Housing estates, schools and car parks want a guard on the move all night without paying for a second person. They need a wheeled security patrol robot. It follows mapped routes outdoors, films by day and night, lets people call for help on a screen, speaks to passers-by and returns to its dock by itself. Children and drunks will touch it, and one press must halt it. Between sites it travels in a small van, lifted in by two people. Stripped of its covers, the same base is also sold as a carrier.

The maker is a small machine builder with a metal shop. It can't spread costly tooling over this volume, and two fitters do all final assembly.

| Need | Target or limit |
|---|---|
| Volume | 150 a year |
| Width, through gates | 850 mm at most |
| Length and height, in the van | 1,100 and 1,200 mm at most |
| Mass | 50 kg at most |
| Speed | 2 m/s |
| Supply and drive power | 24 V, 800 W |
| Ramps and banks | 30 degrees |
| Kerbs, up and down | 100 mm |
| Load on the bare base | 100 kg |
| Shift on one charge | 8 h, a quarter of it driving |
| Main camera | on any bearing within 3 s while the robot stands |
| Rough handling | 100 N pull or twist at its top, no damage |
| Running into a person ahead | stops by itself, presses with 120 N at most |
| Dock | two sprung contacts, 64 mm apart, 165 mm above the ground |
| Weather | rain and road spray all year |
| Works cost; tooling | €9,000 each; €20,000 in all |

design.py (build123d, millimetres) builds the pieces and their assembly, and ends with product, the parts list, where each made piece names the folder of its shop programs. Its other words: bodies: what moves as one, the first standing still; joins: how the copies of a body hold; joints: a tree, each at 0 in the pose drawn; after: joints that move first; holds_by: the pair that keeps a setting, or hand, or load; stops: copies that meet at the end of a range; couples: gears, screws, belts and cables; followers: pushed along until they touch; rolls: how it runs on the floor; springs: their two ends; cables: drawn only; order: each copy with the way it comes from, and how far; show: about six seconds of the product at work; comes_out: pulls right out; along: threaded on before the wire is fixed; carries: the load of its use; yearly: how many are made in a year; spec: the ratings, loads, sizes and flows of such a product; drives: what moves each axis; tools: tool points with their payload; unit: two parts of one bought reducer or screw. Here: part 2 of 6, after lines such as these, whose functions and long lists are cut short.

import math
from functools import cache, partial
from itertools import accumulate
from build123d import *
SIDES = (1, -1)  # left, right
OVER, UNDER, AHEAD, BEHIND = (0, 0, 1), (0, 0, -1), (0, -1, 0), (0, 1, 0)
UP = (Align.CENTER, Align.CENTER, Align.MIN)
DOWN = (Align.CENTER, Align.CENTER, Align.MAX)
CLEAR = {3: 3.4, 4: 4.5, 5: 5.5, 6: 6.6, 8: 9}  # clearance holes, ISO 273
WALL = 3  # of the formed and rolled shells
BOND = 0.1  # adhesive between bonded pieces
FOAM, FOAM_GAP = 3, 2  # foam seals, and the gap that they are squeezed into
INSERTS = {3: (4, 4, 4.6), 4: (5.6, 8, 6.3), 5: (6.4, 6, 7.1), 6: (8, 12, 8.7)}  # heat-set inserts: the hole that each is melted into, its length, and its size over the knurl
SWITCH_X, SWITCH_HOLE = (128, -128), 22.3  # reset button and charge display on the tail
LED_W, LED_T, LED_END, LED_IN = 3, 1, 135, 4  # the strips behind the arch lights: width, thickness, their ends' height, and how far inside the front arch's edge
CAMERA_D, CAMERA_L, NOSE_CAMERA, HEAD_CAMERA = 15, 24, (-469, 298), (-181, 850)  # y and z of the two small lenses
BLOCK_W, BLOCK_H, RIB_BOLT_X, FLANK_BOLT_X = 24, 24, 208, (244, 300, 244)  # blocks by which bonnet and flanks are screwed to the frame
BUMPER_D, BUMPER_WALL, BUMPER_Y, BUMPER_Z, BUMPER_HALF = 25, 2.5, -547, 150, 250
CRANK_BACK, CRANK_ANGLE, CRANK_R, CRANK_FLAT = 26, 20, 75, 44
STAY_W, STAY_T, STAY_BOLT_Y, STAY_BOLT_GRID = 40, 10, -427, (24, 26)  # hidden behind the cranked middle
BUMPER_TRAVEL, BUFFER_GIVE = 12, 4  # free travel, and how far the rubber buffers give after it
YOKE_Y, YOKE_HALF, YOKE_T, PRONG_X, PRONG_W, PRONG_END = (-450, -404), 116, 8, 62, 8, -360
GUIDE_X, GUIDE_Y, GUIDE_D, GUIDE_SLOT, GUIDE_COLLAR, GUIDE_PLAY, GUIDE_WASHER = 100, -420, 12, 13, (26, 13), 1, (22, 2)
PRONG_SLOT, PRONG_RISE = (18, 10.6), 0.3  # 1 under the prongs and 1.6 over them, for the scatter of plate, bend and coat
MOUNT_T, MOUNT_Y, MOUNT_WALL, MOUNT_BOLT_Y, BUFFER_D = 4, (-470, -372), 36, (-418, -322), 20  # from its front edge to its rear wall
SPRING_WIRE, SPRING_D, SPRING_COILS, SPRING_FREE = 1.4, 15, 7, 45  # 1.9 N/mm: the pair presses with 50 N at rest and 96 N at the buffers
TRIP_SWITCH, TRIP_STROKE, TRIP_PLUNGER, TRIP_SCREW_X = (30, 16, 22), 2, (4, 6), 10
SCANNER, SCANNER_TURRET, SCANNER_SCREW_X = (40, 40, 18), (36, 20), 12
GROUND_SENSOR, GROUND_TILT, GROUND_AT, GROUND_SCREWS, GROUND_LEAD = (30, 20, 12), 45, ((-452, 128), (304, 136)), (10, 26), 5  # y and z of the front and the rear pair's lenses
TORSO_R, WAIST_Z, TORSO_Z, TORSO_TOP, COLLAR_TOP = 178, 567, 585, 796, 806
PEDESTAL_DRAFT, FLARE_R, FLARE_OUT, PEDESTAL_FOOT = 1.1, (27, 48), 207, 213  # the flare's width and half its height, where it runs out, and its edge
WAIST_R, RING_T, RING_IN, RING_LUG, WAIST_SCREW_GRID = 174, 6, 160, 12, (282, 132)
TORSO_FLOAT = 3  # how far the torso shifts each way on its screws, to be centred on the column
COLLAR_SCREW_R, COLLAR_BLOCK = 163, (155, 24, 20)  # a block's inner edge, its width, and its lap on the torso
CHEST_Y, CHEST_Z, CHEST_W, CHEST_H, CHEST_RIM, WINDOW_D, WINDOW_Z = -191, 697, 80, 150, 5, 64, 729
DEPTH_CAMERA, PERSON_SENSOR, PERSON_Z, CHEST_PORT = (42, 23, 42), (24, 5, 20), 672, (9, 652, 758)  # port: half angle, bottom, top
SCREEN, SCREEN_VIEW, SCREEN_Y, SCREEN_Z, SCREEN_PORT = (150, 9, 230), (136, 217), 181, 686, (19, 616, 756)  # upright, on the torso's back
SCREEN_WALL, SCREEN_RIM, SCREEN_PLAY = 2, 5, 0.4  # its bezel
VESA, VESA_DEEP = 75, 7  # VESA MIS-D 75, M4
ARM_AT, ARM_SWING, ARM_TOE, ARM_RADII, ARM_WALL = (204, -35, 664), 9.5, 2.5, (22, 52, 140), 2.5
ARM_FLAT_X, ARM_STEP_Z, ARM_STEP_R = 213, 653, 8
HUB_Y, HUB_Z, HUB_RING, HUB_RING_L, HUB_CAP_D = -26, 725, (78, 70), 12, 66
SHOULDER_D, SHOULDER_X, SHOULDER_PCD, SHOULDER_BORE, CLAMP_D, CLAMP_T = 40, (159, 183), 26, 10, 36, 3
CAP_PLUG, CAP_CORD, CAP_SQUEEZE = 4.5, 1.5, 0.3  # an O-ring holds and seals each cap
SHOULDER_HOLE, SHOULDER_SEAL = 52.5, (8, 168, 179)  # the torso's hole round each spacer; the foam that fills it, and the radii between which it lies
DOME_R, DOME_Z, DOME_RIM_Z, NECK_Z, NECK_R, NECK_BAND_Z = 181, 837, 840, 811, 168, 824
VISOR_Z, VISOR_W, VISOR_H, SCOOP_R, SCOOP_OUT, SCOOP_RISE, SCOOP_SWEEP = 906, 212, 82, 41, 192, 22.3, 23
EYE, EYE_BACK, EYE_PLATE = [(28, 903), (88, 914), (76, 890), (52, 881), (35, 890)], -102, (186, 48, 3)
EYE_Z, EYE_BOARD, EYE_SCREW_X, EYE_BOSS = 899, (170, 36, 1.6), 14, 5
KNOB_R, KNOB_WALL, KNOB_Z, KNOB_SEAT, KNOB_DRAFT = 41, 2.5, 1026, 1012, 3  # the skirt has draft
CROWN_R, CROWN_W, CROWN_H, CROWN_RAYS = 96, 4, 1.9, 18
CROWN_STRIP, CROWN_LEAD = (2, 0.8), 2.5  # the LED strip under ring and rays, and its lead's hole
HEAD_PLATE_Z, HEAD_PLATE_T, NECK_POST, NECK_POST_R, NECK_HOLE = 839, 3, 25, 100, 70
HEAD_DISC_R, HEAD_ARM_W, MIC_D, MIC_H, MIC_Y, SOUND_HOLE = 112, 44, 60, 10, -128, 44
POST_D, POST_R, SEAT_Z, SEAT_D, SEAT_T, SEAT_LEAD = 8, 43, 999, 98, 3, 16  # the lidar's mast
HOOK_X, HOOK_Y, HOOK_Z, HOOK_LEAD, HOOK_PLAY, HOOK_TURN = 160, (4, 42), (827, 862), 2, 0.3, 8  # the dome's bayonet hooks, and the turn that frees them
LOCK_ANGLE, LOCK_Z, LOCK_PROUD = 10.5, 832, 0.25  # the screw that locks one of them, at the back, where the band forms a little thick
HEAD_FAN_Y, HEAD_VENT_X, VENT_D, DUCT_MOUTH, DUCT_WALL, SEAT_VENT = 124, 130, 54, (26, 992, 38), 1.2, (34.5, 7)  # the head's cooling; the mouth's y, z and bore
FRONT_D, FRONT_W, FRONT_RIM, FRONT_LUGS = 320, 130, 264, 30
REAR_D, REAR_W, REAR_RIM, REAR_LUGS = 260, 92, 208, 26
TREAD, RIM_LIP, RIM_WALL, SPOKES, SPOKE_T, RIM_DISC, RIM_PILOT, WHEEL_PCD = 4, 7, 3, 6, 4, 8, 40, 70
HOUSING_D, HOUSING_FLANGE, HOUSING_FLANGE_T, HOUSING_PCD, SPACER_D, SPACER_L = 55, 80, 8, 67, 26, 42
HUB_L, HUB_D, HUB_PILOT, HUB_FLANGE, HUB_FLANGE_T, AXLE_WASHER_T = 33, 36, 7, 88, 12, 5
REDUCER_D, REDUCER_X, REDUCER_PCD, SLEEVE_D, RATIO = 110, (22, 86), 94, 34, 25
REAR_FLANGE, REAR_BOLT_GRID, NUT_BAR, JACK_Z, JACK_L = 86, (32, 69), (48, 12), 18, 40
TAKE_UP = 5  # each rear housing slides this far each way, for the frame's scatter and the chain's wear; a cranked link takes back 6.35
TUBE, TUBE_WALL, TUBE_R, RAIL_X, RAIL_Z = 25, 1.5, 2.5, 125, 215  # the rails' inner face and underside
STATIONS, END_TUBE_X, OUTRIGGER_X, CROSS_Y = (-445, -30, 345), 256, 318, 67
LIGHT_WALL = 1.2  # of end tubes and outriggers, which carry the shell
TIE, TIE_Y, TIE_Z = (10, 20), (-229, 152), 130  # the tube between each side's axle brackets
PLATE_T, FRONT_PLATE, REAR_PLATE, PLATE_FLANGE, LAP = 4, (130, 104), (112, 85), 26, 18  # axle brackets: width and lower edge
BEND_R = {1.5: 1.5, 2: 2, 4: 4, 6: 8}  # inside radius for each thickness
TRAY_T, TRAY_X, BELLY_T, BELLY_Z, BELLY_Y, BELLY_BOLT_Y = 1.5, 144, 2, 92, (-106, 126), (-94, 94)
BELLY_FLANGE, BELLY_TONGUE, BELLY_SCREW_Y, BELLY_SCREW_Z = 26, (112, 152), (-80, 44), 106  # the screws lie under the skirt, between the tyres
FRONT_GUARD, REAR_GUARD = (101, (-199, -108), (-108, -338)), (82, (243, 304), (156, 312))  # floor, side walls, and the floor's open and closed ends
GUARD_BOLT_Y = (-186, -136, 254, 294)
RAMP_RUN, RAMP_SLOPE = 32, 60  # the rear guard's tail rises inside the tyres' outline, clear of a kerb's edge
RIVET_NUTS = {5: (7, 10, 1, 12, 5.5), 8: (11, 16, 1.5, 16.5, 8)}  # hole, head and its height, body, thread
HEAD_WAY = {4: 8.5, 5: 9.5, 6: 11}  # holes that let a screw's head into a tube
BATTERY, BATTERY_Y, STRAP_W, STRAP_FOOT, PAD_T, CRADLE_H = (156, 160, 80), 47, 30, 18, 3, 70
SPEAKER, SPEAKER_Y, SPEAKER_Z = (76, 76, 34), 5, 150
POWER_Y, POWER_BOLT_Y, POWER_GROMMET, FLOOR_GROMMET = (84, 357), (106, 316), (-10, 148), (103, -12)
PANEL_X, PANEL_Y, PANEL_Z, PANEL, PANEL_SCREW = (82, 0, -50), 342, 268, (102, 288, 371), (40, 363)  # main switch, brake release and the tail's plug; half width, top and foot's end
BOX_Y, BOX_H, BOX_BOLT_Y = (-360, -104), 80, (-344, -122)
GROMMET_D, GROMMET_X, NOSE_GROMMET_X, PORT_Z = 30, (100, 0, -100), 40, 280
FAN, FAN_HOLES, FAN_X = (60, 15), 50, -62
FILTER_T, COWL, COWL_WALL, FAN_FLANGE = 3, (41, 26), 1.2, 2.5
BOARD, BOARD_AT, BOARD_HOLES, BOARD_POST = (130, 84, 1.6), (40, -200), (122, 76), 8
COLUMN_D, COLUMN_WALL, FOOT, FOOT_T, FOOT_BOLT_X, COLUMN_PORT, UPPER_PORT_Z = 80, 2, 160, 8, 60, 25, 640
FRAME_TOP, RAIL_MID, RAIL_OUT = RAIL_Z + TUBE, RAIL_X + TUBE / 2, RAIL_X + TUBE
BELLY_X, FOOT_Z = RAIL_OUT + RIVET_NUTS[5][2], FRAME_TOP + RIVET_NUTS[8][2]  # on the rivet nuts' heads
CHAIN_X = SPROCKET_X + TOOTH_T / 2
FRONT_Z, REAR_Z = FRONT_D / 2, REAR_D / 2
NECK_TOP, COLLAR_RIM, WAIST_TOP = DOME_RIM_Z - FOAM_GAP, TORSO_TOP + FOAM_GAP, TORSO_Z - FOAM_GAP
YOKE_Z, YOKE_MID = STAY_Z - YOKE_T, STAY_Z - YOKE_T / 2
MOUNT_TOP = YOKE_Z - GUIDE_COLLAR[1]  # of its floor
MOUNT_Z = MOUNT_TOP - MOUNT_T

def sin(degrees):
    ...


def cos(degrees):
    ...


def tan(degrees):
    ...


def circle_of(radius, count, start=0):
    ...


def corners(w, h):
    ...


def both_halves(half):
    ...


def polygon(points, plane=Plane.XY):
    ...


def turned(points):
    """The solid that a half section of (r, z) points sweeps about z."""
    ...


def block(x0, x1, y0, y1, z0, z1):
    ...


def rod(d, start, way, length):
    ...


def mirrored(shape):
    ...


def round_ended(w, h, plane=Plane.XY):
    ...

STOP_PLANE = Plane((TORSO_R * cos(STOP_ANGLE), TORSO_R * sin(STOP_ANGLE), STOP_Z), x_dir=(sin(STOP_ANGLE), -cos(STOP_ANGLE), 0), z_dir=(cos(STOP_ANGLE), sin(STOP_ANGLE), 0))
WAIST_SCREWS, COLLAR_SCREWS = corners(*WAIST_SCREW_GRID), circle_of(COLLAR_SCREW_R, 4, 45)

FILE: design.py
@cache
def make_shell_ring():
    """The pedestal's ring takes M5 inserts in its small holes. The torso's lies a quarter turn on, so that the screws pass through its large ones."""
    crosswise = corners(*WAIST_SCREW_GRID[::-1])
    with BuildPart() as ring:
        with BuildSketch():
            Circle(TORSO_R - WALL - BOND)
            Circle(RING_IN, mode=Mode.SUBTRACT)
            for places, d in ((WAIST_SCREWS, INSERTS[5][0]), (crosswise, 5 + 2 * TORSO_FLOAT)):
                with Locations(*places):
                    Circle(RING_LUG)
                    Circle(d / 2, mode=Mode.SUBTRACT)
        extrude(amount=RING_T)
    return ring.part


def make_waist_ring():
    return turned([(WAIST_R - WALL, 0), (WAIST_R, 0), (WAIST_R, WAIST_TOP - WAIST_Z), (WAIST_R - WALL, WAIST_TOP - WAIST_Z)])


def sector(middle, half, z0, z1, inner=120, outer=TORSO_R + 10):
    with BuildPart() as part:
        revolve(polygon([(inner, z0), (outer, z0), (outer, z1), (inner, z1)], Plane.XZ.rotated((0, 0, middle - half))), Axis.Z, 2 * half)
    return part.part


SHOULDER_ANGLE = math.degrees(math.asin(HUB_Y / (TORSO_R - WALL / 2)))


def make_torso():
    with BuildPart() as torso:
        add(turned([(TORSO_R - WALL, TORSO_Z), (TORSO_R, TORSO_Z), (TORSO_R, TORSO_TOP), (TORSO_R - WALL, TORSO_TOP)]))
        add(sector(-90, *CHEST_PORT), mode=Mode.SUBTRACT)
        add(sector(90, *SCREEN_PORT), mode=Mode.SUBTRACT)
        for side in SIDES:
            add(rod(SHOULDER_HOLE, (0, 0, HUB_Z), (side * cos(SHOULDER_ANGLE), sin(SHOULDER_ANGLE), 0), 200), mode=Mode.SUBTRACT)
        extrude(round_ended(SWITCH_HOLE, SWITCH_HOLE, STOP_PLANE), 2 * WALL, both=True, mode=Mode.SUBTRACT)
    return torso.part


def collar_section(inset, below=0):
    rise, slant = COLLAR_TOP - COLLAR_RIM, inset * math.sqrt(2)
    return [(0, COLLAR_RIM - below), (TORSO_R - slant + below, COLLAR_RIM - below), (TORSO_R - rise - slant + inset, COLLAR_TOP - inset), (0, COLLAR_TOP - inset)]


def make_collar():
    with BuildPart() as collar:
        add(turned(collar_section(0)))
        add(turned(collar_section(WALL, 1)), mode=Mode.SUBTRACT)
        with Locations((0, 0, COLLAR_TOP)):
            Hole(NECK_HOLE / 2)
            with Locations(*COLLAR_SCREWS):
                Hole(CLEAR[4] / 2)
    return collar.part


@cache
def make_collar_block():
    """Bonded inside the torso's rim. The collar is screwed to four of these, so that its seal's squeeze doesn't depend on the column."""
    (inner, w, lap), r, top = COLLAR_BLOCK, TORSO_R - WALL - BOND, COLLAR_TOP - WALL
    with BuildPart() as seat:
        add(turned([(inner, top - 12), (r - WALL, TORSO_TOP - lap), (r, TORSO_TOP - lap), (r, TORSO_TOP), (r - top + TORSO_TOP, top), (inner, top)]).rotate(Axis.Z, 180))
        add(block(0, TORSO_R, -w / 2, w / 2, TORSO_Z, COLLAR_TOP), mode=Mode.INTERSECT)
        add(rod(INSERTS[4][0], (COLLAR_SCREW_R, 0, top), UNDER, INSERTS[4][1] + 2), mode=Mode.SUBTRACT)
    return seat.part


@cache
def make_shoulder_seal():
    """Soft foam round a spacer, on the left side; turned over, it serves on the right."""
    thick, inner, outer = SHOULDER_SEAL
    with BuildPart() as seal:
        add(rod(SHOULDER_D + 2 * thick, (0, HUB_Y, 0), (1, 0, 0), outer + 1))
        add(rod(SHOULDER_D, (0, HUB_Y, 0), (1, 0, 0), outer + 1), mode=Mode.SUBTRACT)
        add(make_ring(2 * inner, 2 * outer, -SHOULDER_D, SHOULDER_D).rotate(Axis.Z, 180), mode=Mode.INTERSECT)
    return seal.part


def rim_seal(r, z):
    """Foam tape on the rim of a shell, drawn at its free thickness about the middle of its gap."""
    return make_ring(2 * (r - WALL), 2 * r - 1, z + (FOAM_GAP - FOAM) / 2, z + (FOAM_GAP + FOAM) / 2)


def make_waist_seal():
    return rim_seal(WAIST_R, WAIST_TOP)


def make_collar_seal():
    return rim_seal(TORSO_R, TORSO_TOP)


CHEST_FLOOR = CHEST_Y + WALL  # the plate and the window lie on it
DEPTH_BACK = CHEST_FLOOR + 1 + DEPTH_CAMERA[1]
DEPTH_SCREWS = [(side * 10, WINDOW_Z) for side in SIDES]


def make_chest_bezel():
    front = Plane((0, CHEST_Y, CHEST_Z), x_dir=(1, 0, 0), z_dir=(0, -1, 0))
    w, _, h = DEPTH_CAMERA
    pw, pt, ph = PERSON_SENSOR
    with BuildPart() as bezel:
        extrude(round_ended(CHEST_W, CHEST_H, front), -25)
        fillet(bezel.edges().group_by(Axis.Y)[0], 3)
        add(rod(2 * (TORSO_R + BOND), (0, 0, TORSO_Z), (0, 0, 1), 250), mode=Mode.SUBTRACT)
        add(block(-w / 2 - 2.5, w / 2 + 2.5, CHEST_FLOOR, DEPTH_BACK + WALL, WINDOW_Z - h / 2 - 2.5, WINDOW_Z + h / 2 + 2.5))
        extrude(round_ended(CHEST_W - 2 * CHEST_RIM + 0.6, CHEST_H - 2 * CHEST_RIM + 0.6, front), -WALL, mode=Mode.SUBTRACT)
        add(block(-w / 2 - 0.3, w / 2 + 0.3, CHEST_Y, DEPTH_BACK, WINDOW_Z - h / 2 - 0.3, WINDOW_Z + h / 2 + 0.3), mode=Mode.SUBTRACT)
        add(block(-pw / 2 - 0.3, pw / 2 + 0.3, CHEST_Y, CHEST_FLOOR + pt + 0.5, PERSON_Z - ph / 2 - 0.3, PERSON_Z + ph / 2 + 0.3), mode=Mode.SUBTRACT)
        for x, z, d in [*[(x, z, CLEAR[3]) for x, z in DEPTH_SCREWS], (0, WINDOW_Z - 13, 10), (0, PERSON_Z, 8)]:  # screws and leads
            add(rod(d, (x, CHEST_FLOOR, z), (0, 1, 0), 40), mode=Mode.SUBTRACT)
    return bezel.part


def make_chest_plate():
    with BuildPart() as plate:
        extrude(round_ended(CHEST_W - 2 * CHEST_RIM, CHEST_H - 2 * CHEST_RIM), WALL)
        with Locations((0, WINDOW_Z - CHEST_Z, WALL)):
            Hole(WINDOW_D / 2 + 0.2)
    return plate.part


def make_chest_window():
    with BuildPart() as window:
        Cylinder(WINDOW_D / 2, WALL, align=UP)
    return window.part


VESA_SCREWS = [(x, SCREEN_Z + z) for x, z in corners(VESA, VESA)]


def make_screen_bezel():
    """A saddle, bonded round the torso's port. It holds the screen outside the drum, where nothing overhangs it."""
    (w, _, h), floor = SCREEN, SCREEN_Y - SCREEN_WALL
    rim = Plane((0, SCREEN_Y + SCREEN_RIM, SCREEN_Z), x_dir=(1, 0, 0), z_dir=AHEAD)
    with BuildPart() as bezel:
        for grow, deep, mode in ((SCREEN_PLAY + SCREEN_WALL, 40, Mode.ADD), (SCREEN_PLAY, SCREEN_RIM, Mode.SUBTRACT)):
            with BuildSketch(rim):
                RectangleRounded(w + 2 * grow, h + 2 * grow, 4 + grow)
            extrude(amount=deep, mode=mode)
        add(rod(2 * (TORSO_R + 2 * BOND), (0, 0, WAIST_Z), OVER, 2 * h), mode=Mode.SUBTRACT)
        add([rod(2 * TORSO_R + 1.6, (0, 0, z), way, h) for z, way in ((TORSO_TOP, OVER), (TORSO_Z, UNDER))], mode=Mode.SUBTRACT)  # clears collar and waist
        add(block(1 - w / 2, w / 2 - 1, 0, floor, TORSO_Z + 4, TORSO_TOP - 4), mode=Mode.SUBTRACT)
        add(block(1 - w / 2, w / 2 - 1, 0, floor, SCREEN_Z - h / 2 + 1, TORSO_Z), mode=Mode.SUBTRACT)
        for x, z, d in [*[(x, z, CLEAR[4]) for x, z in VESA_SCREWS], (0, UPPER_PORT_Z, COLUMN_PORT)]:  # screws and the plug
            add(rod(d, (x, SCREEN_Y, z), AHEAD, 10), mode=Mode.SUBTRACT)
        add([rod(6, (side * w / 3, SCREEN_Y + SCREEN_RIM - 1, SCREEN_Z), UNDER, h) for side in SIDES], mode=Mode.SUBTRACT)  # drains
    return bezel.part


def arm_body(inset):
    with BuildPart() as body:
        Sphere(1)
        scale(by=tuple(r - inset for r in ARM_RADII))
    return Pos(*ARM_AT) * Rot(-ARM_SWING, ARM_TOE, 0) * Rot(0, 0, 180) * body.part


def arm_flat(inset):
    with BuildPart() as cut:
        add(block(ARM_FLAT_X - inset, 260, -150, 80, ARM_STEP_Z - inset, 850))
        fillet(cut.edges().filter_by(Axis.Y).group_by(Axis.X)[0].sort_by(Axis.Z)[0], ARM_STEP_R + inset)
    return cut.part


SHOULDER_SCREWS = circle_of(SHOULDER_PCD / 2, 3, 90)


@cache
def make_left_arm():
    hub = lambda x, y=0, z=0: (x, HUB_Y + y, HUB_Z + z)
    with BuildPart() as room:
        add(arm_body(ARM_WALL))
        add(arm_flat(ARM_WALL), mode=Mode.SUBTRACT)
    with BuildPart() as arm:
        add(arm_body(0))
        add(arm_flat(0), mode=Mode.SUBTRACT)
        add(room.part, mode=Mode.SUBTRACT)
        add(rod(SHOULDER_D, hub(SHOULDER_X[1]), (1, 0, 0), ARM_FLAT_X - 1 - SHOULDER_X[1]))
        add(rod(CLAMP_D + 0.6, hub(ARM_FLAT_X - CLAMP_T), (1, 0, 0), 10), mode=Mode.SUBTRACT)  # the clamp plate's seat
        for y, z, d in [(0, 0, SHOULDER_BORE), *[(y, z, CLEAR[5]) for y, z in SHOULDER_SCREWS]]:
            add(rod(d, hub(170, y, z), (1, 0, 0), 60), mode=Mode.SUBTRACT)
        for z in (-27, 27):  # the powder leaves by these, and the hub ring covers them
            add(rod(10, hub(ARM_FLAT_X - 5, 0, z), (1, 0, 0), 10), mode=Mode.SUBTRACT)
    return arm.part


def make_right_arm():
    return mirrored(make_left_arm())


CAP_BORE = HUB_CAP_D / 2 - 3
CAP_GROOVE = (CAP_BORE - CAP_CORD + CAP_SQUEEZE, -3.2, -1.2)  # its floor and its flanks
HUB_RING_SECTION = [(CLAMP_D / 2 + 1, 0), (HUB_RING[0] / 2, 0), (HUB_RING[0] / 2, 2), (HUB_RING[1] / 2, HUB_RING_L), (CAP_BORE + 0.5, HUB_RING_L), (CAP_BORE, HUB_RING_L - 1), (CAP_BORE, 3), (CLAMP_D / 2 + 1, 3)]
HUB_CAP_SECTION = [(0, -CAP_PLUG), (CAP_BORE - 0.5, -CAP_PLUG), (CAP_BORE - 0.1, 0.4 - CAP_PLUG), (CAP_BORE - 0.1, CAP_GROOVE[1]), CAP_GROOVE[:2], CAP_GROOVE[::2], (CAP_BORE - 0.1, CAP_GROOVE[2]),
                   (CAP_BORE - 0.1, 0), (HUB_CAP_D / 2, 0), (HUB_CAP_D / 2, 1), (HUB_CAP_D / 2 - 0.5, 1.5), (0, 1.5)]


@cache
def make_hub_ring():
    return turned(HUB_RING_SECTION)


@cache
def make_cap_ring():
    with BuildPart() as ring:
        Torus(CAP_GROOVE[0] + CAP_CORD / 2, CAP_CORD / 2)
    return ring.part


@cache
def make_hub_cap():
    return turned(HUB_CAP_SECTION)


# ================================================================ Head


def neck_section(inset, above=0):
    top, slant = NECK_TOP + above, inset * tan(22.5)
    knee = DOME_R - (NECK_TOP - NECK_BAND_Z) * tan(PEDESTAL_DRAFT)
    return [(0, NECK_Z + inset), (NECK_R - slant, NECK_Z + inset), (knee - inset, NECK_BAND_Z + slant), (DOME_R - inset + above * tan(PEDESTAL_DRAFT), top), (0, top)]


NECK_POSTS, HEAD_ARMS = circle_of(NECK_POST_R, 4, 45), [Rot(0, 0, 45 + 90 * k) for k in range(4)]
HOOK_R = DOME_R - WALL - HOOK_PLAY  # where a hook passes inside the neck band
HEAD_VENTS, HEAD_FAN_SCREWS = [(side * HEAD_VENT_X, 0) for side in SIDES], [(x, HEAD_FAN_Y + y) for x, y in corners(FAN_HOLES, FAN_HOLES)]
HEAD_FAN_Z = NECK_Z + WALL + FILTER_T
DUCT_Z = HEAD_FAN_Z + FAN[1]


def lock_plane(r, arm=45):
    """On the lock screw's axis, at the radius r."""
    out = Vector(cos(arm + LOCK_ANGLE), sin(arm + LOCK_ANGLE), 0)
    return Plane(out * r + (0, 0, LOCK_Z), z_dir=out)


def make_neck_band():
    with BuildPart() as band:
        add(turned(neck_section(0)))
        add(turned(neck_section(WALL, 1)), mode=Mode.SUBTRACT)
        with Locations((0, 0, NECK_Z)):
            Hole(NECK_HOLE / 2)
            with Locations(*NECK_POSTS, *HEAD_FAN_SCREWS):
                Hole(CLEAR[4] / 2)
            with Locations((0, HEAD_FAN_Y), *HEAD_VENTS):  # the air comes and goes by the neck's groove, out of the rain
                Hole(VENT_D / 2)
            with Locations((0, MIC_Y)):  # the microphones listen down into the neck's groove
                Hole(SOUND_HOLE / 2)
        extrude(round_ended(CLEAR[4], CLEAR[4], lock_plane(DOME_R)), 2 * WALL, both=True, mode=Mode.SUBTRACT)
    return band.part


def make_dome_seal():
    return rim_seal(DOME_R, NECK_TOP)


def make_rain_dam():
    return make_ring(NECK_HOLE + 1, NECK_HOLE + 11, 0, FOAM)


def ball(r):
    """A ball about the dome's centre, with its seam at the back."""
    return Pos(0, 0, DOME_Z) * Rot(0, 0, 90) * Solid.make_sphere(r)


KNOB_IN, KNOB_SEAT_D, KNOB_FOOT = KNOB_R - KNOB_WALL, 2 * KNOB_R + 2, KNOB_SEAT + BOND
VISOR_PLANE = Plane((0, -60, VISOR_Z), x_dir=(1, 0, 0), z_dir=(0, -1, 0))
CROWN_WAY = Vector(CROWN_R, 0, math.sqrt(DOME_R**2 - CROWN_R**2)).normalized()
CROWN_PAD = Plane(CROWN_WAY * DOME_R + (0, 0, DOME_Z), z_dir=CROWN_WAY)  # where the crown's lead passes the dome


def make_dome():
    with BuildPart() as dome:
        add(ball(DOME_R))
        add(ball(DOME_R - WALL), mode=Mode.SUBTRACT)
        add(block(-200, 200, -200, 200, DOME_RIM_Z, 1100), mode=Mode.INTERSECT)
        extrude(round_ended(VISOR_W, VISOR_H, VISOR_PLANE), 130, mode=Mode.SUBTRACT)
        add(rod(CAMERA_D, (0, -160, HEAD_CAMERA[1]), (0, -1, 0), 30), mode=Mode.SUBTRACT)
        add(rod(2 * KNOB_IN, (0, 0, SEAT_Z), (0, 0, 1), 40), mode=Mode.SUBTRACT)
        add(rod(KNOB_SEAT_D, (0, 0, KNOB_SEAT), (0, 0, 1), 10), mode=Mode.SUBTRACT)
        extrude(round_ended(CROWN_LEAD, CROWN_LEAD, CROWN_PAD), 2 * WALL, both=True, mode=Mode.SUBTRACT)
    return dome.part


@cache
def make_dome_hook():
    """Bonded inside the dome, with the head plate as its jig. It turns under an arm of the plate until its upright meets the arm's edge, and draws the dome down on its seal."""
    (tip, back), (low, high), stop = HOOK_Y, HOOK_Z, HEAD_ARM_W / 2
    outline = [(tip, low), (back, low), (back, high), (stop, high), (stop, HEAD_PLATE_Z), (tip + 3 * HOOK_LEAD, HEAD_PLATE_Z), (tip, HEAD_PLATE_Z - HOOK_LEAD)]
    with BuildPart() as hook:
        extrude(polygon(outline, Plane.YZ.offset(HOOK_X)), DOME_R - HOOK_X, dir=(1, 0, 0))
        add(ball(DOME_R - WALL - BOND), mode=Mode.INTERSECT)
        add(make_ring(2 * HOOK_R, 2 * DOME_R, low - 1, DOME_RIM_Z), mode=Mode.SUBTRACT)
        extrude(round_ended(INSERTS[4][0], INSERTS[4][0], lock_plane(HOOK_R, 0)), -INSERTS[4][1] - 2, mode=Mode.SUBTRACT)
    return hook.part


def scoop(r):
    """A round-ended channel that follows the dome."""
    reach, z = SCOOP_OUT * cos(SCOOP_RISE), DOME_Z + SCOOP_OUT * sin(SCOOP_RISE)
    with BuildPart() as channel:
        with BuildSketch(Plane.XZ.rotated((0, 0, -90 - SCOOP_SWEEP))):
            with Locations((reach, z)):
                Circle(r)
        revolve(axis=Axis.Z, revolution_arc=2 * SCOOP_SWEEP)
        for side in SIDES:
            centre, way = Vector(side * reach * sin(SCOOP_SWEEP), -reach * cos(SCOOP_SWEEP), z), Vector(side * cos(SCOOP_SWEEP), sin(SCOOP_SWEEP), 0)
            add(Solid.make_sphere(r, Plane(centre, x_dir=(sin(SCOOP_SWEEP) * side, -cos(SCOOP_SWEEP), 0), z_dir=way), angle1=0))
    return channel.part


def eyes(grow):
    with BuildSketch(Plane.XZ.offset(-EYE_BACK)) as sketch:
        with BuildLine():
            Line(*EYE[:2])
            Spline(*EYE[1:], EYE[0])
        make_face()
        if grow:
            offset(amount=grow, kind=Kind.ARC)
        mirror(about=Plane.YZ)
    return sketch.sketch


def make_visor():
    with BuildPart() as back:
        add(scoop(SCOOP_R + 2))
        add(ball(DOME_R - 2), mode=Mode.INTERSECT)
    with BuildPart() as visor:
        add(ball(DOME_R + 0.6))
        add(ball(DOME_R - 5), mode=Mode.SUBTRACT)
        add(back.part)
        extrude(round_ended(VISOR_W - 2 * BOND, VISOR_H - 2 * BOND, VISOR_PLANE), 130, mode=Mode.INTERSECT)
        add(scoop(SCOOP_R), mode=Mode.SUBTRACT)
        extrude(eyes(2 * BOND), 90, dir=(0, -1, 0), mode=Mode.SUBTRACT)
    return visor.part


def make_eyes():
    w, h, t = EYE_PLATE
    with BuildPart() as room:
        extrude(eyes(-1.6), 90, dir=(0, -1, 0))
        add(ball(DOME_R - 5), mode=Mode.INTERSECT)
    with BuildPart() as lens:
        extrude(eyes(0), 90, dir=(0, -1, 0))
        add(ball(DOME_R - 3), mode=Mode.INTERSECT)
        add(room.part, mode=Mode.SUBTRACT)
        add(block(-w / 2, w / 2, EYE_BACK, EYE_BACK + t, EYE_Z - h / 2, EYE_Z + h / 2))
        extrude(eyes(-1.6), t, dir=(0, 1, 0), mode=Mode.SUBTRACT)
        for side in SIDES:  # bosses for the LED board's inserts
            add(rod(9, (side * EYE_SCREW_X, EYE_BACK + t, EYE_Z), (0, 1, 0), EYE_BOSS))
            add(rod(INSERTS[3][0], (side * EYE_SCREW_X, EYE_BACK, EYE_Z), (0, 1, 0), t + EYE_BOSS), mode=Mode.SUBTRACT)
    return lens.part


def make_visor_strip():
    """Taped round the edge of the eyes' plate, it shines forward on the back of the visor."""
    w, h, _ = EYE_PLATE
    with BuildPart() as strip:
        with BuildSketch():
            Rectangle(w - 1, h - 1)
            Rectangle(w - 1 - 2 * LED_W, h - 1 - 2 * LED_W, mode=Mode.SUBTRACT)
        extrude(amount=LED_T)
    return strip.part


def crown_lattice(w, inner, outer):
    """The crown's ring and rays, w wide, between two heights over the dome."""
    start = KNOB_R + 1 + CROWN_W - w
    with BuildPart() as lattice:
        with BuildSketch(Plane.XY.offset(DOME_Z + 120)):
            with PolarLocations((CROWN_R + start) / 2, CROWN_RAYS, 7):
                Rectangle(CROWN_R - start, w)
        extrude(amount=80)
        with BuildSketch(Plane(CROWN_PAD.origin, CROWN_WAY, AHEAD)):
            Rectangle(4 * WALL, w)
        revolve(axis=Axis.Z)
        add(ball(DOME_R + outer), mode=Mode.INTERSECT)
        add(ball(DOME_R + inner), mode=Mode.SUBTRACT)
    return lattice.part


def make_crown_light():
    """A channel under ring and rays covers the LED strip and seals its lead's hole."""
    w, t = CROWN_STRIP
    with BuildPart() as crown:
        add(crown_lattice(CROWN_W, BOND, BOND + CROWN_H))
        add(crown_lattice(w + 0.3, -1, BOND + t + 0.2), mode=Mode.SUBTRACT)
    return crown.part


def make_crown_strip():
    """Lengths of strip, taped on the outside of the dome, that shine up through the crown."""
    w, t = CROWN_STRIP
    return crown_lattice(w, BOND, BOND + t)


def knob_body(r, foot):
    """A half ball about the lidar's centre, on a drafted skirt."""
    knee = (r * cos(KNOB_DRAFT), KNOB_Z + r * sin(KNOB_DRAFT))
    with BuildPart() as body:
        with BuildSketch(Plane.XZ):
            with BuildLine():
                Polyline((0, KNOB_Z + r), (0, foot), (knee[0] + (knee[1] - foot) * tan(KNOB_DRAFT), foot), knee)
                RadiusArc(knee, (0, KNOB_Z + r), -r)
            make_face()
        revolve(axis=Axis.Z)
    return body.part


def make_knob():
    """The lidar's window, of one even wall, cemented into the dome."""
    with BuildPart() as knob:
        add(knob_body(KNOB_R, KNOB_FOOT))
        add(knob_body(KNOB_IN, KNOB_FOOT - 1), mode=Mode.SUBTRACT)
    return knob.part


# ================================================================ Bumper and wheels

CRANK_RUN = (CRANK_BACK - 2 * CRANK_R * (1 - cos(CRANK_ANGLE))) / sin(CRANK_ANGLE)
CRANK_END = BUMPER_HALF - CRANK_FLAT / 2 - 2 * CRANK_R * sin(CRANK_ANGLE) - CRANK_RUN * cos(CRANK_ANGLE)

def make_bumper():
    knee = CRANK_FLAT / 2 + CRANK_R * tan(CRANK_ANGLE / 2)
    half = [(knee, CRANK_BACK), (knee + CRANK_BACK / tan(CRANK_ANGLE), 0), (BUMPER_HALF, 0)]
    with BuildPart() as bumper:
        with BuildLine() as path:
            FilletPolyline(*[(-x, y) for x, y in half[::-1]], *half, radius=CRANK_R)
        with BuildSketch(Plane.YZ.offset(-BUMPER_HALF)):
            Circle(BUMPER_D / 2)
            Circle(BUMPER_D / 2 - BUMPER_WALL, mode=Mode.SUBTRACT)
        sweep(path=path.line)
    return bumper.part


@cache
def make_bumper_cap():
    r = BUMPER_D / 2
    with BuildPart() as cap:
        add(turned([(0, 0), (r - 0.3, 0), (r - 0.3, -58), (r + 2, -58), (r + 3, -57), (r + 3, -29), (r + 4.5, -29), (r + 5.5, -28), (r + 5.5, 6), (0, 6)]))
        fillet(cap.edges().filter_by(GeomType.CIRCLE).group_by(Axis.Z)[-1], 6)
    return cap.part


def tyre_section(d, rim, half):
    """The section of a tyre outside its rim, with a crown and round shoulders."""
    r, foot = d / 2, rim / 2
    high = r - foot
    shoulder, wall = (r - 0.26 * high, 0.65 * half), (foot + 0.1 * high, half)
    with BuildSketch(Plane.XZ) as sketch:
        with BuildLine():
            crown = ThreePointArc((shoulder[0], -shoulder[1]), (r, 0), shoulder)
            for side, end in ((1, crown % 1), (-1, -(crown % 0))):
                TangentArc((shoulder[0], side * shoulder[1]), (wall[0], side * wall[1]), tangent=end)
            Polyline(wall, (foot, half), (foot, -half), (wall[0], -half))
        make_face()
    return sketch.sketch


def tyre(d, w, rim, lugs):
    seat, bead, half = rim / 2 - RIM_LIP, w / 2 - WALL, w / 2 - 1
    rows = [(-0.13, 0.13), (0.2, 0.5), (-0.5, -0.2), (0.57, 0.94), (-0.94, -0.57)]  # of tread blocks, across the tyre
    blocks = []
    for k, (a, b) in enumerate(rows):
        with BuildSketch(Plane.XZ) as row:
            add(Plane.XZ.to_local_coords(tyre_section(d, rim, half + 1)))
            add(polygon([(rim / 2 + 6, a * half), (d, a * half), (d, b * half), (rim / 2 + 6, b * half)]), mode=Mode.INTERSECT)
        lug = Solid.revolve(row.sketch.face(), 250 / lugs, Axis.Z)
        blocks += [lug.rotate(Axis.Z, (n - 0.35 + 0.45 * (k in (1, 2))) * 360 / lugs) for n in range(lugs)]
    with BuildPart() as part:
        revolve(tyre_section(d - 2 * TREAD, rim, half), Axis.Z)
        add(turned([(seat, -bead), (rim / 2, -bead), (rim / 2, bead), (seat, bead)]))
        add(blocks)
        revolve(tyre_section(d - 2 * TREAD - 10, rim, half - 8), Axis.Z, mode=Mode.SUBTRACT)  # the air
        Cylinder(rim / 2, 2 * (half - 8), mode=Mode.SUBTRACT)
    return part.part


def rim(d, w):
    """A cast rim with six U-shaped spokes, dished on both sides."""
    seat, half, hub = d / 2 - RIM_LIP, w / 2, HUB_FLANGE / 2 + 3
    well = seat - RIM_WALL
    side = [(seat, half - WALL), (d / 2, half - WALL), (d / 2, half), (seat, half), (well, half - 3)]
    mouth = well * sin(21)
    dish = [(hub, RIM_DISC), (hub + 0.4 * (well - hub), half - 13), (well + 1.5, half - 5)]
    with BuildPart() as spoke:
        with BuildSketch():
            for shrink, mode in ((0, Mode.ADD), (SPOKE_T, Mode.SUBTRACT)):
                with Locations((0.5 * (hub + 1 + 1.14 * well), 0)):
                    Ellipse(0.5 * (1.14 * well - hub - 1) - shrink, 1.12 * mouth - shrink, mode=mode)
        extrude(amount=half, both=True)
        add(turned(dish + [(r, -z) for r, z in dish[::-1]]).rotate(Axis.Z, 180), mode=Mode.INTERSECT)
    with BuildPart() as part:
        add(turned(side + [(r, -z) for r, z in side[::-1]]))
        add(turned([(RIM_PILOT / 2, -RIM_DISC / 2), (hub + 4, -RIM_DISC / 2), (hub + 4, RIM_DISC / 2), (RIM_PILOT / 2, RIM_DISC / 2)]))
        with PolarLocations(0, SPOKES, 8):
            add(spoke.part)
        with Locations(*circle_of(WHEEL_PCD / 2, 4, 45)):
            Hole(CLEAR[8] / 2)
    return part.part


@cache
def make_front_tyre():
    return tyre(FRONT_D, FRONT_W, FRONT_RIM, FRONT_LUGS)


@cache
def make_rear_tyre():
    return tyre(REAR_D, REAR_W, REAR_RIM, REAR_LUGS)


@cache
def make_front_rim():
    return rim(FRONT_RIM, FRONT_W)


@cache
def make_rear_rim():
    return rim(REAR_RIM, REAR_W)


# ================================================================ Frame and trays

RAIL_Y = (STATIONS[0] + TUBE / 2, STATIONS[2] - TUBE / 2)
FOOT_BOLTS, RAIL_NUT_Y = corners(2 * FOOT_BOLT_X, 2 * CROSS_Y), BELLY_BOLT_Y + GUARD_BOLT_Y + MOUNT_BOLT_Y
SCANNER_SCREWS = [(side * SCANNER_SCREW_X, 0) for side in SIDES]


def from_below(m, places):
    """Holes for screws that clamp a tube's top wall alone, so that they can't crush it."""
    return [(x, d, wall) for d, wall in ((CLEAR[m], OVER), (HEAD_WAY[m], UNDER)) for x in places]


# Each tube: where it starts and ends along x, then its holes as (x, diameter, wall). A rail is drilled for either side.
RAIL = (*RAIL_Y, from_below(5, BOX_BOLT_Y + POWER_BOLT_Y) + [(y, RIVET_NUTS[5][0], wall) for wall in (AHEAD, BEHIND) for y in sorted(RAIL_NUT_Y)])
END_TUBE = (-END_TUBE_X, END_TUBE_X, from_below(6, [side * x for side in SIDES for x in (RIB_BOLT_X, FLANK_BOLT_X[0])]) + [(x, d, wall) for d, wall in ((HEAD_WAY[4], OVER), (CLEAR[4], UNDER)) for x, _ in SCANNER_SCREWS], LIGHT_WALL)
CROSS_TUBE = (-RAIL_X, RAIL_X, [(side * FOOT_BOLT_X, RIVET_NUTS[8][0], OVER) for side in SIDES])
OUTRIGGER = (RAIL_OUT, OUTRIGGER_X, from_below(6, (RIB_BOLT_X, FLANK_BOLT_X[1])), LIGHT_WALL)


def square_tube(start, end, holes, t=TUBE_WALL):
    with BuildPart() as tube:
        with BuildSketch(Plane.YZ.offset(start)):
            RectangleRounded(TUBE, TUBE, TUBE_R)
            RectangleRounded(TUBE - 2 * t, TUBE - 2 * t, TUBE_R - t, mode=Mode.SUBTRACT)
        extrude(amount=end - start)
        for x, d, wall in holes:
            add(rod(d, (x, 0, 0), wall, TUBE), mode=Mode.SUBTRACT)
    return tube.part


@cache
def make_rail():
    return square_tube(*RAIL)


@cache
def make_end_tube():
    return square_tube(*END_TUBE)


@cache
def make_cross_tube():
    return square_tube(*CROSS_TUBE)


@cache
def make_outrigger():
    return square_tube(*OUTRIGGER)


@cache
def make_axle_tie():
    """Lapped on the webs of both axle brackets, beside the chain. With the rail it makes a girder, so that chain pull and traction don't bend the rail alone."""
    w, h = TIE
    with BuildPart() as tie:
        with BuildSketch(Plane.YZ.offset(TIE_Y[0])):
            RectangleRounded(w, h, TUBE_R)
            RectangleRounded(w - 2 * TUBE_WALL, h - 2 * TUBE_WALL, TUBE_R - TUBE_WALL, mode=Mode.SUBTRACT)
        extrude(amount=TIE_Y[1] - TIE_Y[0])
    return tie.part


def folded(points, t, plane):
    """The section of a bent sheet whose middle runs through points."""
    points, r = [Vector(p) for p in points], BEND_R[t] + t / 2
    runs = [(b - a).normalized() for a, b in zip(points, points[1:])]
    across = lambda run, side: Vector(-run.Y, run.X) * side * t / 2
    with BuildSketch(plane) as section:
        with BuildLine():
            for side in SIDES:
                here = points[0] + across(runs[0], side)
                for corner, before, after in zip(points[1:], runs, runs[1:]):
                    setback = (after - before).length / (after + before).length * r
                    start, end = corner - before * setback + across(before, side), corner + after * setback + across(after, side)
                    Line(here, start)
                    TangentArc(start, here := end, tangent=before)
                Line(here, points[-1] + across(runs[-1], side))
            for end, run in ((points[0], runs[0]), (points[-1], runs[-1])):
                Line(*[end + across(run, side) for side in SIDES])
        make_face()
    return section.sketch


def pierce(places, d, way=(0, 0, 1)):
    """The punches for holes through one wall of a sheet."""
    return [rod(d, Vector(place) - Vector(way) * 3, way, 6) for place in places]


HOUSING_BOLTS, REAR_BOLTS, REDUCER_BOLTS = circle_of(HOUSING_PCD / 2, 4, 45), corners(*REAR_BOLT_GRID), circle_of(REDUCER_PCD / 2, 4)


def axle_bracket(w, low, z):
    """A channel under the rail, with a tab that laps the rail's inner face. z runs outward along the axle."""
    t, half = PLATE_T, (w - PLATE_T) / 2
    section = folded([(-half, PLATE_FLANGE), (-half, t / 2), (half, t / 2), (half, PLATE_FLANGE)], t, Plane.XZ.offset(z - low))
    with BuildPart() as bracket:
        extrude(section, RAIL_Z - low, dir=(0, 1, 0))
        with Locations((0, RAIL_Z - z + LAP / 2, 0)):
            Box(w - 6 * t, LAP, t, align=UP)
    return bracket.part


@cache
def make_front_axle_bracket():
    with BuildPart() as bracket:
        add(axle_bracket(*FRONT_PLATE, FRONT_Z))
        Hole(HOUSING_D / 2 + 0.2)
        with Locations(*HOUSING_BOLTS):  # M5
            Hole(2.5)
        with Locations(*REDUCER_BOLTS):
            Hole(CLEAR[6] / 2)
    return bracket.part


@cache
def make_rear_axle_bracket():
    """The housing slides in its slots to tension the chain. Both flanges are tapped for the jack screw, so that it serves on either side."""
    w = REAR_PLATE[0]
    with BuildPart() as bracket:
        add(axle_bracket(*REAR_PLATE, REAR_Z))
        with BuildSketch():
            SlotCenterToCenter(2 * TAKE_UP, HOUSING_D + 0.4)
            with Locations(*REAR_BOLTS):
                SlotCenterToCenter(2 * TAKE_UP, CLEAR[5])
        extrude(amount=PLATE_T, mode=Mode.SUBTRACT)
        add(rod(6, (-w / 2, 0, JACK_Z), (1, 0, 0), w), mode=Mode.SUBTRACT)  # M6
    return bracket.part


NUT_BAR_HOLES = [(side * REAR_BOLT_GRID[0] / 2, 0) for side in SIDES]


@cache
def make_nut_bar():
    with BuildPart() as bar:
        with BuildSketch():
            RectangleRounded(*NUT_BAR, 2)
            with Locations(*NUT_BAR_HOLES):  # M5
                Circle(2.5, mode=Mode.SUBTRACT)
        extrude(amount=PLATE_T)
    return bar.part


def ground_holes(pair):
    """y, z and diameter of the holes for a ground sensor's two screws and its lead. Pair 0 looks ahead and pair 1 behind."""
    (y, z), way = GROUND_AT[pair], SIDES[pair]
    return [(y + way * back * cos(GROUND_TILT), z + back * sin(GROUND_TILT), d) for back, d in (*[(back, CLEAR[3]) for back in GROUND_SCREWS], (sum(GROUND_SCREWS) / 2, GROUND_LEAD))]


STAY_BOLTS, STAY_START = [(x, STAY_BOLT_Y + y) for x, y in corners(*STAY_BOLT_GRID)], BUMPER_Y + CRANK_BACK + BUMPER_D / 2
GUIDES = [(side * GUIDE_X, GUIDE_Y) for side in SIDES]
TRIP_AT = [(side * PRONG_X, YOKE_Y[0] - TRIP_STROKE - TRIP_SWITCH[1] / 2) for side in SIDES]
TRIP_SCREWS = [(x + side * TRIP_SCREW_X, y) for x, y in TRIP_AT for side in SIDES]
BUFFER_L, BUFFER_Z, SPRING_L = MOUNT_Y[1] - YOKE_Y[1] - BUMPER_TRAVEL, YOKE_MID + 1, MOUNT_Y[1] - YOKE_Y[1]


def make_bumper_stay():
    with BuildPart() as stay:
        add(block(-STAY_W / 2, STAY_W / 2, STAY_START, YOKE_Y[1], -STAY_T / 2, STAY_T / 2))
        with Locations(*STAY_BOLTS):  # M6
            Hole(3)
    return stay.part


def make_bumper_yoke():
    """Slides back on two guides; struck at one end of the bumper, it swings about the far guide instead. Its prongs carry the springs and run in the mount's wall."""
    (front, back), run = YOKE_Y, BUMPER_TRAVEL + BUFFER_GIVE
    with BuildPart() as yoke:
        with BuildSketch():
            with Locations((0, (front + back) / 2)):
                RectangleRounded(2 * YOKE_HALF, back - front, 5)
            with Locations(*[(side * PRONG_X, PRONG_END) for side in SIDES]):
                RectangleRounded(PRONG_W, PRONG_END - front - 10, 2, align=(Align.CENTER, Align.MAX))
            with Locations(*[(x, y + (GUIDE_D - GUIDE_SLOT - run) / 2) for x, y in GUIDES]):
                SlotCenterToCenter(run, GUIDE_SLOT, rotation=90, mode=Mode.SUBTRACT)
            with Locations(*STAY_BOLTS):
                Circle(CLEAR[6] / 2, mode=Mode.SUBTRACT)
        extrude(amount=YOKE_T)
    return yoke.part


GUIDE_L = GUIDE_COLLAR[1] + YOKE_T + GUIDE_PLAY
GUIDE_OUTSIDE = [(GUIDE_D / 2 - 0.4, GUIDE_L), (GUIDE_D / 2, GUIDE_L - 0.4), (GUIDE_D / 2, GUIDE_COLLAR[1]), (GUIDE_COLLAR[0] / 2, GUIDE_COLLAR[1]), (GUIDE_COLLAR[0] / 2, 0)]


@cache
def make_bumper_guide():
    return turned([(CLEAR[6] / 2, GUIDE_L), *GUIDE_OUTSIDE, (CLEAR[6] / 2, 0)])


@cache
def make_bumper_spring():
    return make_ring(SPRING_D - 2 * SPRING_WIRE, SPRING_D, 0, SPRING_L)


def make_bumper_mount():
    """Bolted to both rails, so that a hard blow bends this piece and not the frame."""
    t, (front, back), (first, last) = MOUNT_T, MOUNT_Y, MOUNT_BOLT_Y
    x, z, wall, end, top = BELLY_X + t / 2, MOUNT_Z + t / 2, back + t / 2, back - 2 * t, FRAME_TOP - 2
    cheek = [(front, MOUNT_TOP + t), (end, MOUNT_TOP + t), (end, BUMPER_Z), (last + 12, RAIL_Z), (last + 12, top), (first - 12, top), (first - 12, RAIL_Z - 10), (front, BUMPER_Z)]
    with BuildPart() as mount:
        extrude(folded([(-x, BUMPER_Z), (-x, z), (x, z), (x, BUMPER_Z)], t, Plane.XZ.offset(-front)), end - front, dir=(0, 1, 0))
        for side in SIDES:
            extrude(polygon(cheek, Plane.YZ.offset(side * x)), t / 2, both=True)
        extrude(folded([(end, z), (wall, z), (wall, MOUNT_Z + MOUNT_WALL)], t, Plane.YZ), GUIDE_X + 30, both=True)
        with BuildSketch(Plane.XZ.offset(-wall)):  # the prongs have room to swing
            with Locations(*[(side * PRONG_X, YOKE_MID + PRONG_RISE) for side in SIDES]):
                RectangleRounded(*PRONG_SLOT, 1)
        extrude(amount=t, both=True, mode=Mode.SUBTRACT)
        with BuildSketch(Plane.XY.offset(z)):  # the key's way to the stay's screws, and a drain
            with Locations((0, STAY_BOLT_Y)):
                RectangleRounded(*[size + 16 for size in STAY_BOLT_GRID], 6)
        extrude(amount=t, both=True, mode=Mode.SUBTRACT)
        for places, d in ((GUIDES, CLEAR[6]), (TRIP_SCREWS, CLEAR[3])):
            add(pierce([(u, y, z) for u, y in places], d), mode=Mode.SUBTRACT)
        add(pierce([(u, wall, BUFFER_Z) for u, _ in GUIDES], CLEAR[6], BEHIND), mode=Mode.SUBTRACT)
        add(pierce([(side * x, y, RAIL_MID_Z) for side in SIDES for y in MOUNT_BOLT_Y], CLEAR[5], (1, 0, 0)), mode=Mode.SUBTRACT)
        for y, high, d in ground_holes(0):
            add(pierce([(side * x, y, high) for side in SIDES], d, (1, 0, 0)), mode=Mode.SUBTRACT)
    return mount.part


CRADLE_Z = BELLY_Z + BELLY_T
PAD_Z = CRADLE_Z + TRAY_T
BATTERY_Z = PAD_Z + PAD_T
CRADLE_IN, STRAP_IN, STRAP_TOP = (face + FOAM_GAP for face in (BATTERY[0] / 2, BATTERY[1] / 2, BATTERY_Z + BATTERY[2]))  # their inner faces
STRAP_END = STRAP_IN + TRAY_T + STRAP_FOOT
STRAP_BOLTS = [(0, BATTERY_Y + side * (STRAP_END - 8)) for side in SIDES]
SPEAKER_SCREWS = [(-28, 0), (28, 0)]
RAIL_MID_Z = RAIL_Z + TUBE / 2


def hanging_tray(floor, walls, bolts):
    """A floor that hangs by two side walls from the rails."""
    x, z = BELLY_X + TRAY_T / 2, floor + TRAY_T / 2
    section = folded([(-x, FRAME_TOP - 2), (-x, z), (x, z), (x, FRAME_TOP - 2)], TRAY_T, Plane.XZ.offset(-walls[0]))
    with BuildPart() as tray:
        extrude(section, walls[1] - walls[0], dir=(0, 1, 0))
        add(pierce([(side * x, y, RAIL_MID_Z) for side in SIDES for y in bolts], CLEAR[5], (1, 0, 0)), mode=Mode.SUBTRACT)
    return tray.part


def chain_guard(floor, walls, ends, bolts, ramp=0):
    """Its floor runs on under an axle's sprockets and is bent up beyond them, square or by way of a ramp."""
    z, knee, heel, rise = floor + TRAY_T / 2, floor + TRAY_T + BEND_R[TRAY_T], walls[1] - ramp, ramp * tan(RAMP_SLOPE)
    bends = [(ends[1] - ramp, z), (ends[1], z + rise)] if ramp else [(ends[1], z)]
    with BuildPart() as guard:
        add(hanging_tray(floor, walls, bolts))
        if ramp:  # the side walls follow it
            extrude(polygon([(heel, floor), (walls[1], floor), (walls[1], knee + rise), (heel, knee)], Plane.YZ), BELLY_X + TRAY_T, both=True, mode=Mode.SUBTRACT)
        extrude(folded([(ends[0], z), *bends, (ends[1], FRAME_TOP - 2)], TRAY_T, Plane.YZ), BELLY_X - BEND_R[TRAY_T], both=True)
        with Locations(*[(side * RAIL_MID, ends[1], RAIL_Z - 2) for side in SIDES]):  # the end wall reaches up between the rails
            Box(TUBE + 4, 2 * TRAY_T, TUBE + 4, align=UP, mode=Mode.SUBTRACT)
        add(pierce([(side * CHAIN_X, (walls[0] + heel) / 2, z) for side in SIDES], 8), mode=Mode.SUBTRACT)  # drains
    return guard.part


def make_front_guard():
    return chain_guard(*FRONT_GUARD, GUARD_BOLT_Y[:2])


def make_rear_guard():
    with BuildPart() as guard:
        add(chain_guard(*REAR_GUARD, GUARD_BOLT_Y[2:], RAMP_RUN))
        for y, z, d in ground_holes(1):
            add(pierce([(side * BELLY_X, y, z) for side in SIDES], d, (1, 0, 0)), mode=Mode.SUBTRACT)
    return guard.part


@cache
def make_belly_wall():
    """Stays on its rail, with the speaker, when the belly tray is let down."""
    (front, back), low, top = BELLY_Y, BELLY_Z + 2 * BELLY_T, FRAME_TOP - 2
    with BuildPart() as wall:
        with BuildSketch(Plane.YZ):
            with Locations((front, low)):
                RectangleRounded(back - front, top - low, 3, align=Align.MIN)
            with Locations((STATIONS[1], FRAME_TOP)):  # clears the outrigger
                RectangleRounded(TUBE + 8, 2 * TUBE + 8, 3, mode=Mode.SUBTRACT)
            with Locations(*[(y, RAIL_MID_Z) for y in BELLY_BOLT_Y], *[(y, BELLY_SCREW_Z) for y in BELLY_SCREW_Y]):
                Circle(CLEAR[5] / 2, mode=Mode.SUBTRACT)
            with Locations(*[(SPEAKER_Y + y, SPEAKER_Z) for y, _ in SPEAKER_SCREWS]):
                Circle(CLEAR[4] / 2, mode=Mode.SUBTRACT)
        extrude(amount=BELLY_T)
    return wall.part


def make_belly_tray():
    """With four screws out it comes down on the floor with the battery, 93 high, and slides out forward under the front guard."""
    x, z, top = BELLY_X - BELLY_T / 2, BELLY_Z + BELLY_T / 2, BELLY_Z + BELLY_FLANGE
    (front, back), (half, end) = BELLY_Y, BELLY_TONGUE
    with BuildPart() as tray:
        extrude(folded([(-x, top), (-x, z), (x, z), (x, top)], BELLY_T, Plane.XZ.offset(-front)), back - front, dir=BEHIND)
        add(block(-half, half, back, end, BELLY_Z, CRADLE_Z))
        add(pierce([(side * x, y, BELLY_SCREW_Z) for side in SIDES for y in BELLY_SCREW_Y], CLINCH[5][2], (1, 0, 0)), mode=Mode.SUBTRACT)
        add(pierce([(0, y, z) for _, y in STRAP_BOLTS], CLEAR[5]), mode=Mode.SUBTRACT)
        add(pierce([(side * RAIL_X, y, z) for side in SIDES for y in BELLY_BOLT_Y], 10), mode=Mode.SUBTRACT)  # drains, too small for a finger
    return tray.part


def make_battery_cradle():
    """Its walls guard the battery from the chains."""
    x, z = CRADLE_IN + TRAY_T / 2, CRADLE_Z + TRAY_T / 2
    section = folded([(-x, CRADLE_Z + CRADLE_H), (-x, z), (x, z), (x, CRADLE_Z + CRADLE_H)], TRAY_T, Plane.XZ.offset(-BATTERY_Y))
    with BuildPart() as cradle:
        extrude(section, BATTERY[1] / 2, both=True)
        with Locations((0, BATTERY_Y, z)):  # tabs under the strap's feet
            Box(STRAP_W, 2 * STRAP_END, TRAY_T)
        add(pierce([(0, y, z) for _, y in STRAP_BOLTS], CLEAR[5]), mode=Mode.SUBTRACT)
    return cradle.part


def make_battery_strap():
    y, foot, top = STRAP_IN + TRAY_T / 2, PAD_Z + TRAY_T / 2, STRAP_TOP + TRAY_T / 2
    half = [(y, top), (y, foot), (STRAP_END, foot)]
    section = folded([(BATTERY_Y - u, z) for u, z in half[::-1]] + [(BATTERY_Y + u, z) for u, z in half], TRAY_T, Plane.YZ)
    with BuildPart() as strap:
        extrude(section, STRAP_W / 2, both=True)
        add(pierce([(0, y, foot) for _, y in STRAP_BOLTS], CLEAR[5]), mode=Mode.SUBTRACT)
    return strap.part


def make_strap_lining():
    """Foam tape, drawn before the battery squeezes it."""
    with BuildPart() as lining:
        with BuildSketch(Plane.YZ):
            with Locations((BATTERY_Y, STRAP_TOP)):
                Rectangle(2 * STRAP_IN, BATTERY[2] - 10, align=(Align.CENTER, Align.MAX))
            fillet(vertices().group_by(Axis.Y)[-1], BEND_R[TRAY_T])
            with Locations((BATTERY_Y, STRAP_TOP - FOAM)):
                Rectangle(2 * (STRAP_IN - FOAM), BATTERY[2], align=(Align.CENTER, Align.MAX), mode=Mode.SUBTRACT)
        extrude(amount=STRAP_W / 2, both=True)
    return lining.part


@cache
def make_cradle_lining():
    with BuildPart() as lining:
        Box(BATTERY[1] - 20, STRAP_W, FOAM, align=DOWN)
    return lining.part


def make_battery_pad():
    with BuildPart() as pad:
        with BuildSketch():
            RectangleRounded(BATTERY[0] - 6, BATTERY[1] - 6, 6)
        extrude(amount=PAD_T)
    return pad.part


# Bought units on the trays: their size, and where each copy stands. Two M4 screws hold each: from below on the power tray, and through ears from above in the box.
DRIVER, CONTACTOR, MAIN_FUSE, FUSE_BLOCK, SAFETY_RELAY, CONVERTER = (76, 118, 34), (44, 48, 48), (24, 64, 20), (50, 80, 26), (24, 76, 44), (70, 74, 30)
DRIVE_FUSES, RADIO_STOP, BRANCH_FUSES = (44, 64, 20), (20, 50, 30), (48, 34, 22)
COMPUTER, ROUTER, AMPLIFIER, EAR = (130, 84, 40), (100, 70, 26), (50, 70, 22), (20, 10, 2)
DRIVER_AT, CONTACTOR_AT, MAIN_FUSE_AT, FUSE_BLOCK_AT, SAFETY_RELAY_AT, CONVERTER_AT = [(84, 156), (-84, 156)], (0, 194), (29, 126), (40, 262), (-16, 262), (-84, 260)
DRIVE_FUSES_AT, RADIO_STOP_AT, BRANCH_FUSES_AT = (90, 252), (-34, 193), (-90, 316)
CONTACTOR_STUDS, MAIN_FUSE_STUDS, DRIVE_FUSE_STUDS, FUSE_BLOCK_STUDS = [(-12, 10), (12, 10)], [(0, -20), (0, 20)], [(-11, -20), (11, -20), (-11, 20)], [(-16, -31), (0, -31), (16, -31)]
COMPUTER_AT, ROUTER_AT, AMPLIFIER_AT = (-62, -286), (72, -292), (-92, -184)
POWER_UNITS = [*[(DRIVER, place) for place in DRIVER_AT], (CONTACTOR, CONTACTOR_AT), (MAIN_FUSE, MAIN_FUSE_AT), (FUSE_BLOCK, FUSE_BLOCK_AT), (SAFETY_RELAY, SAFETY_RELAY_AT), (CONVERTER, CONVERTER_AT),
               (DRIVE_FUSES, DRIVE_FUSES_AT), (RADIO_STOP, RADIO_STOP_AT), (BRANCH_FUSES, BRANCH_FUSES_AT)]
BOX_UNITS = [(COMPUTER, COMPUTER_AT), (ROUTER, ROUTER_AT), (AMPLIFIER, AMPLIFIER_AT)]


def ears(size, x=0, y=0):
    return [(x, y + side * (size[1] + EAR[1]) / 2) for side in SIDES]


def feet(size, x=0, y=0):
    return [(x, y + side * (size[1] / 2 - 8)) for side in SIDES]


POWER_SCREWS, BOX_SCREWS = ([point for size, place in units for point in holes(size, *place)] for units, holes in ((POWER_UNITS, feet), (BOX_UNITS, ears)))
POWER_BOLTS, BOX_BOLTS = ([(side * RAIL_MID, y) for side in SIDES for y in rows] for rows in (POWER_BOLT_Y, BOX_BOLT_Y))
BOARD_POSTS = [(BOARD_AT[0] + x, BOARD_AT[1] + y) for x, y in corners(*BOARD_HOLES)]
FAN_SCREWS = [(FAN_X + x, BOX_Y[0], PORT_Z + z) for x, z in corners(FAN_HOLES, FAN_HOLES)]
CLINCH = {4: (7.9, 2, 5.4), 5: (8.7, 2, 6.4)}  # self-clinching nuts: body, height, and the hole that they are pressed into
STANDOFF_D = 4.2
PANEL_SCREWS, FLOOR_GROMMETS = both_halves([PANEL_SCREW]), both_halves([FLOOR_GROMMET])
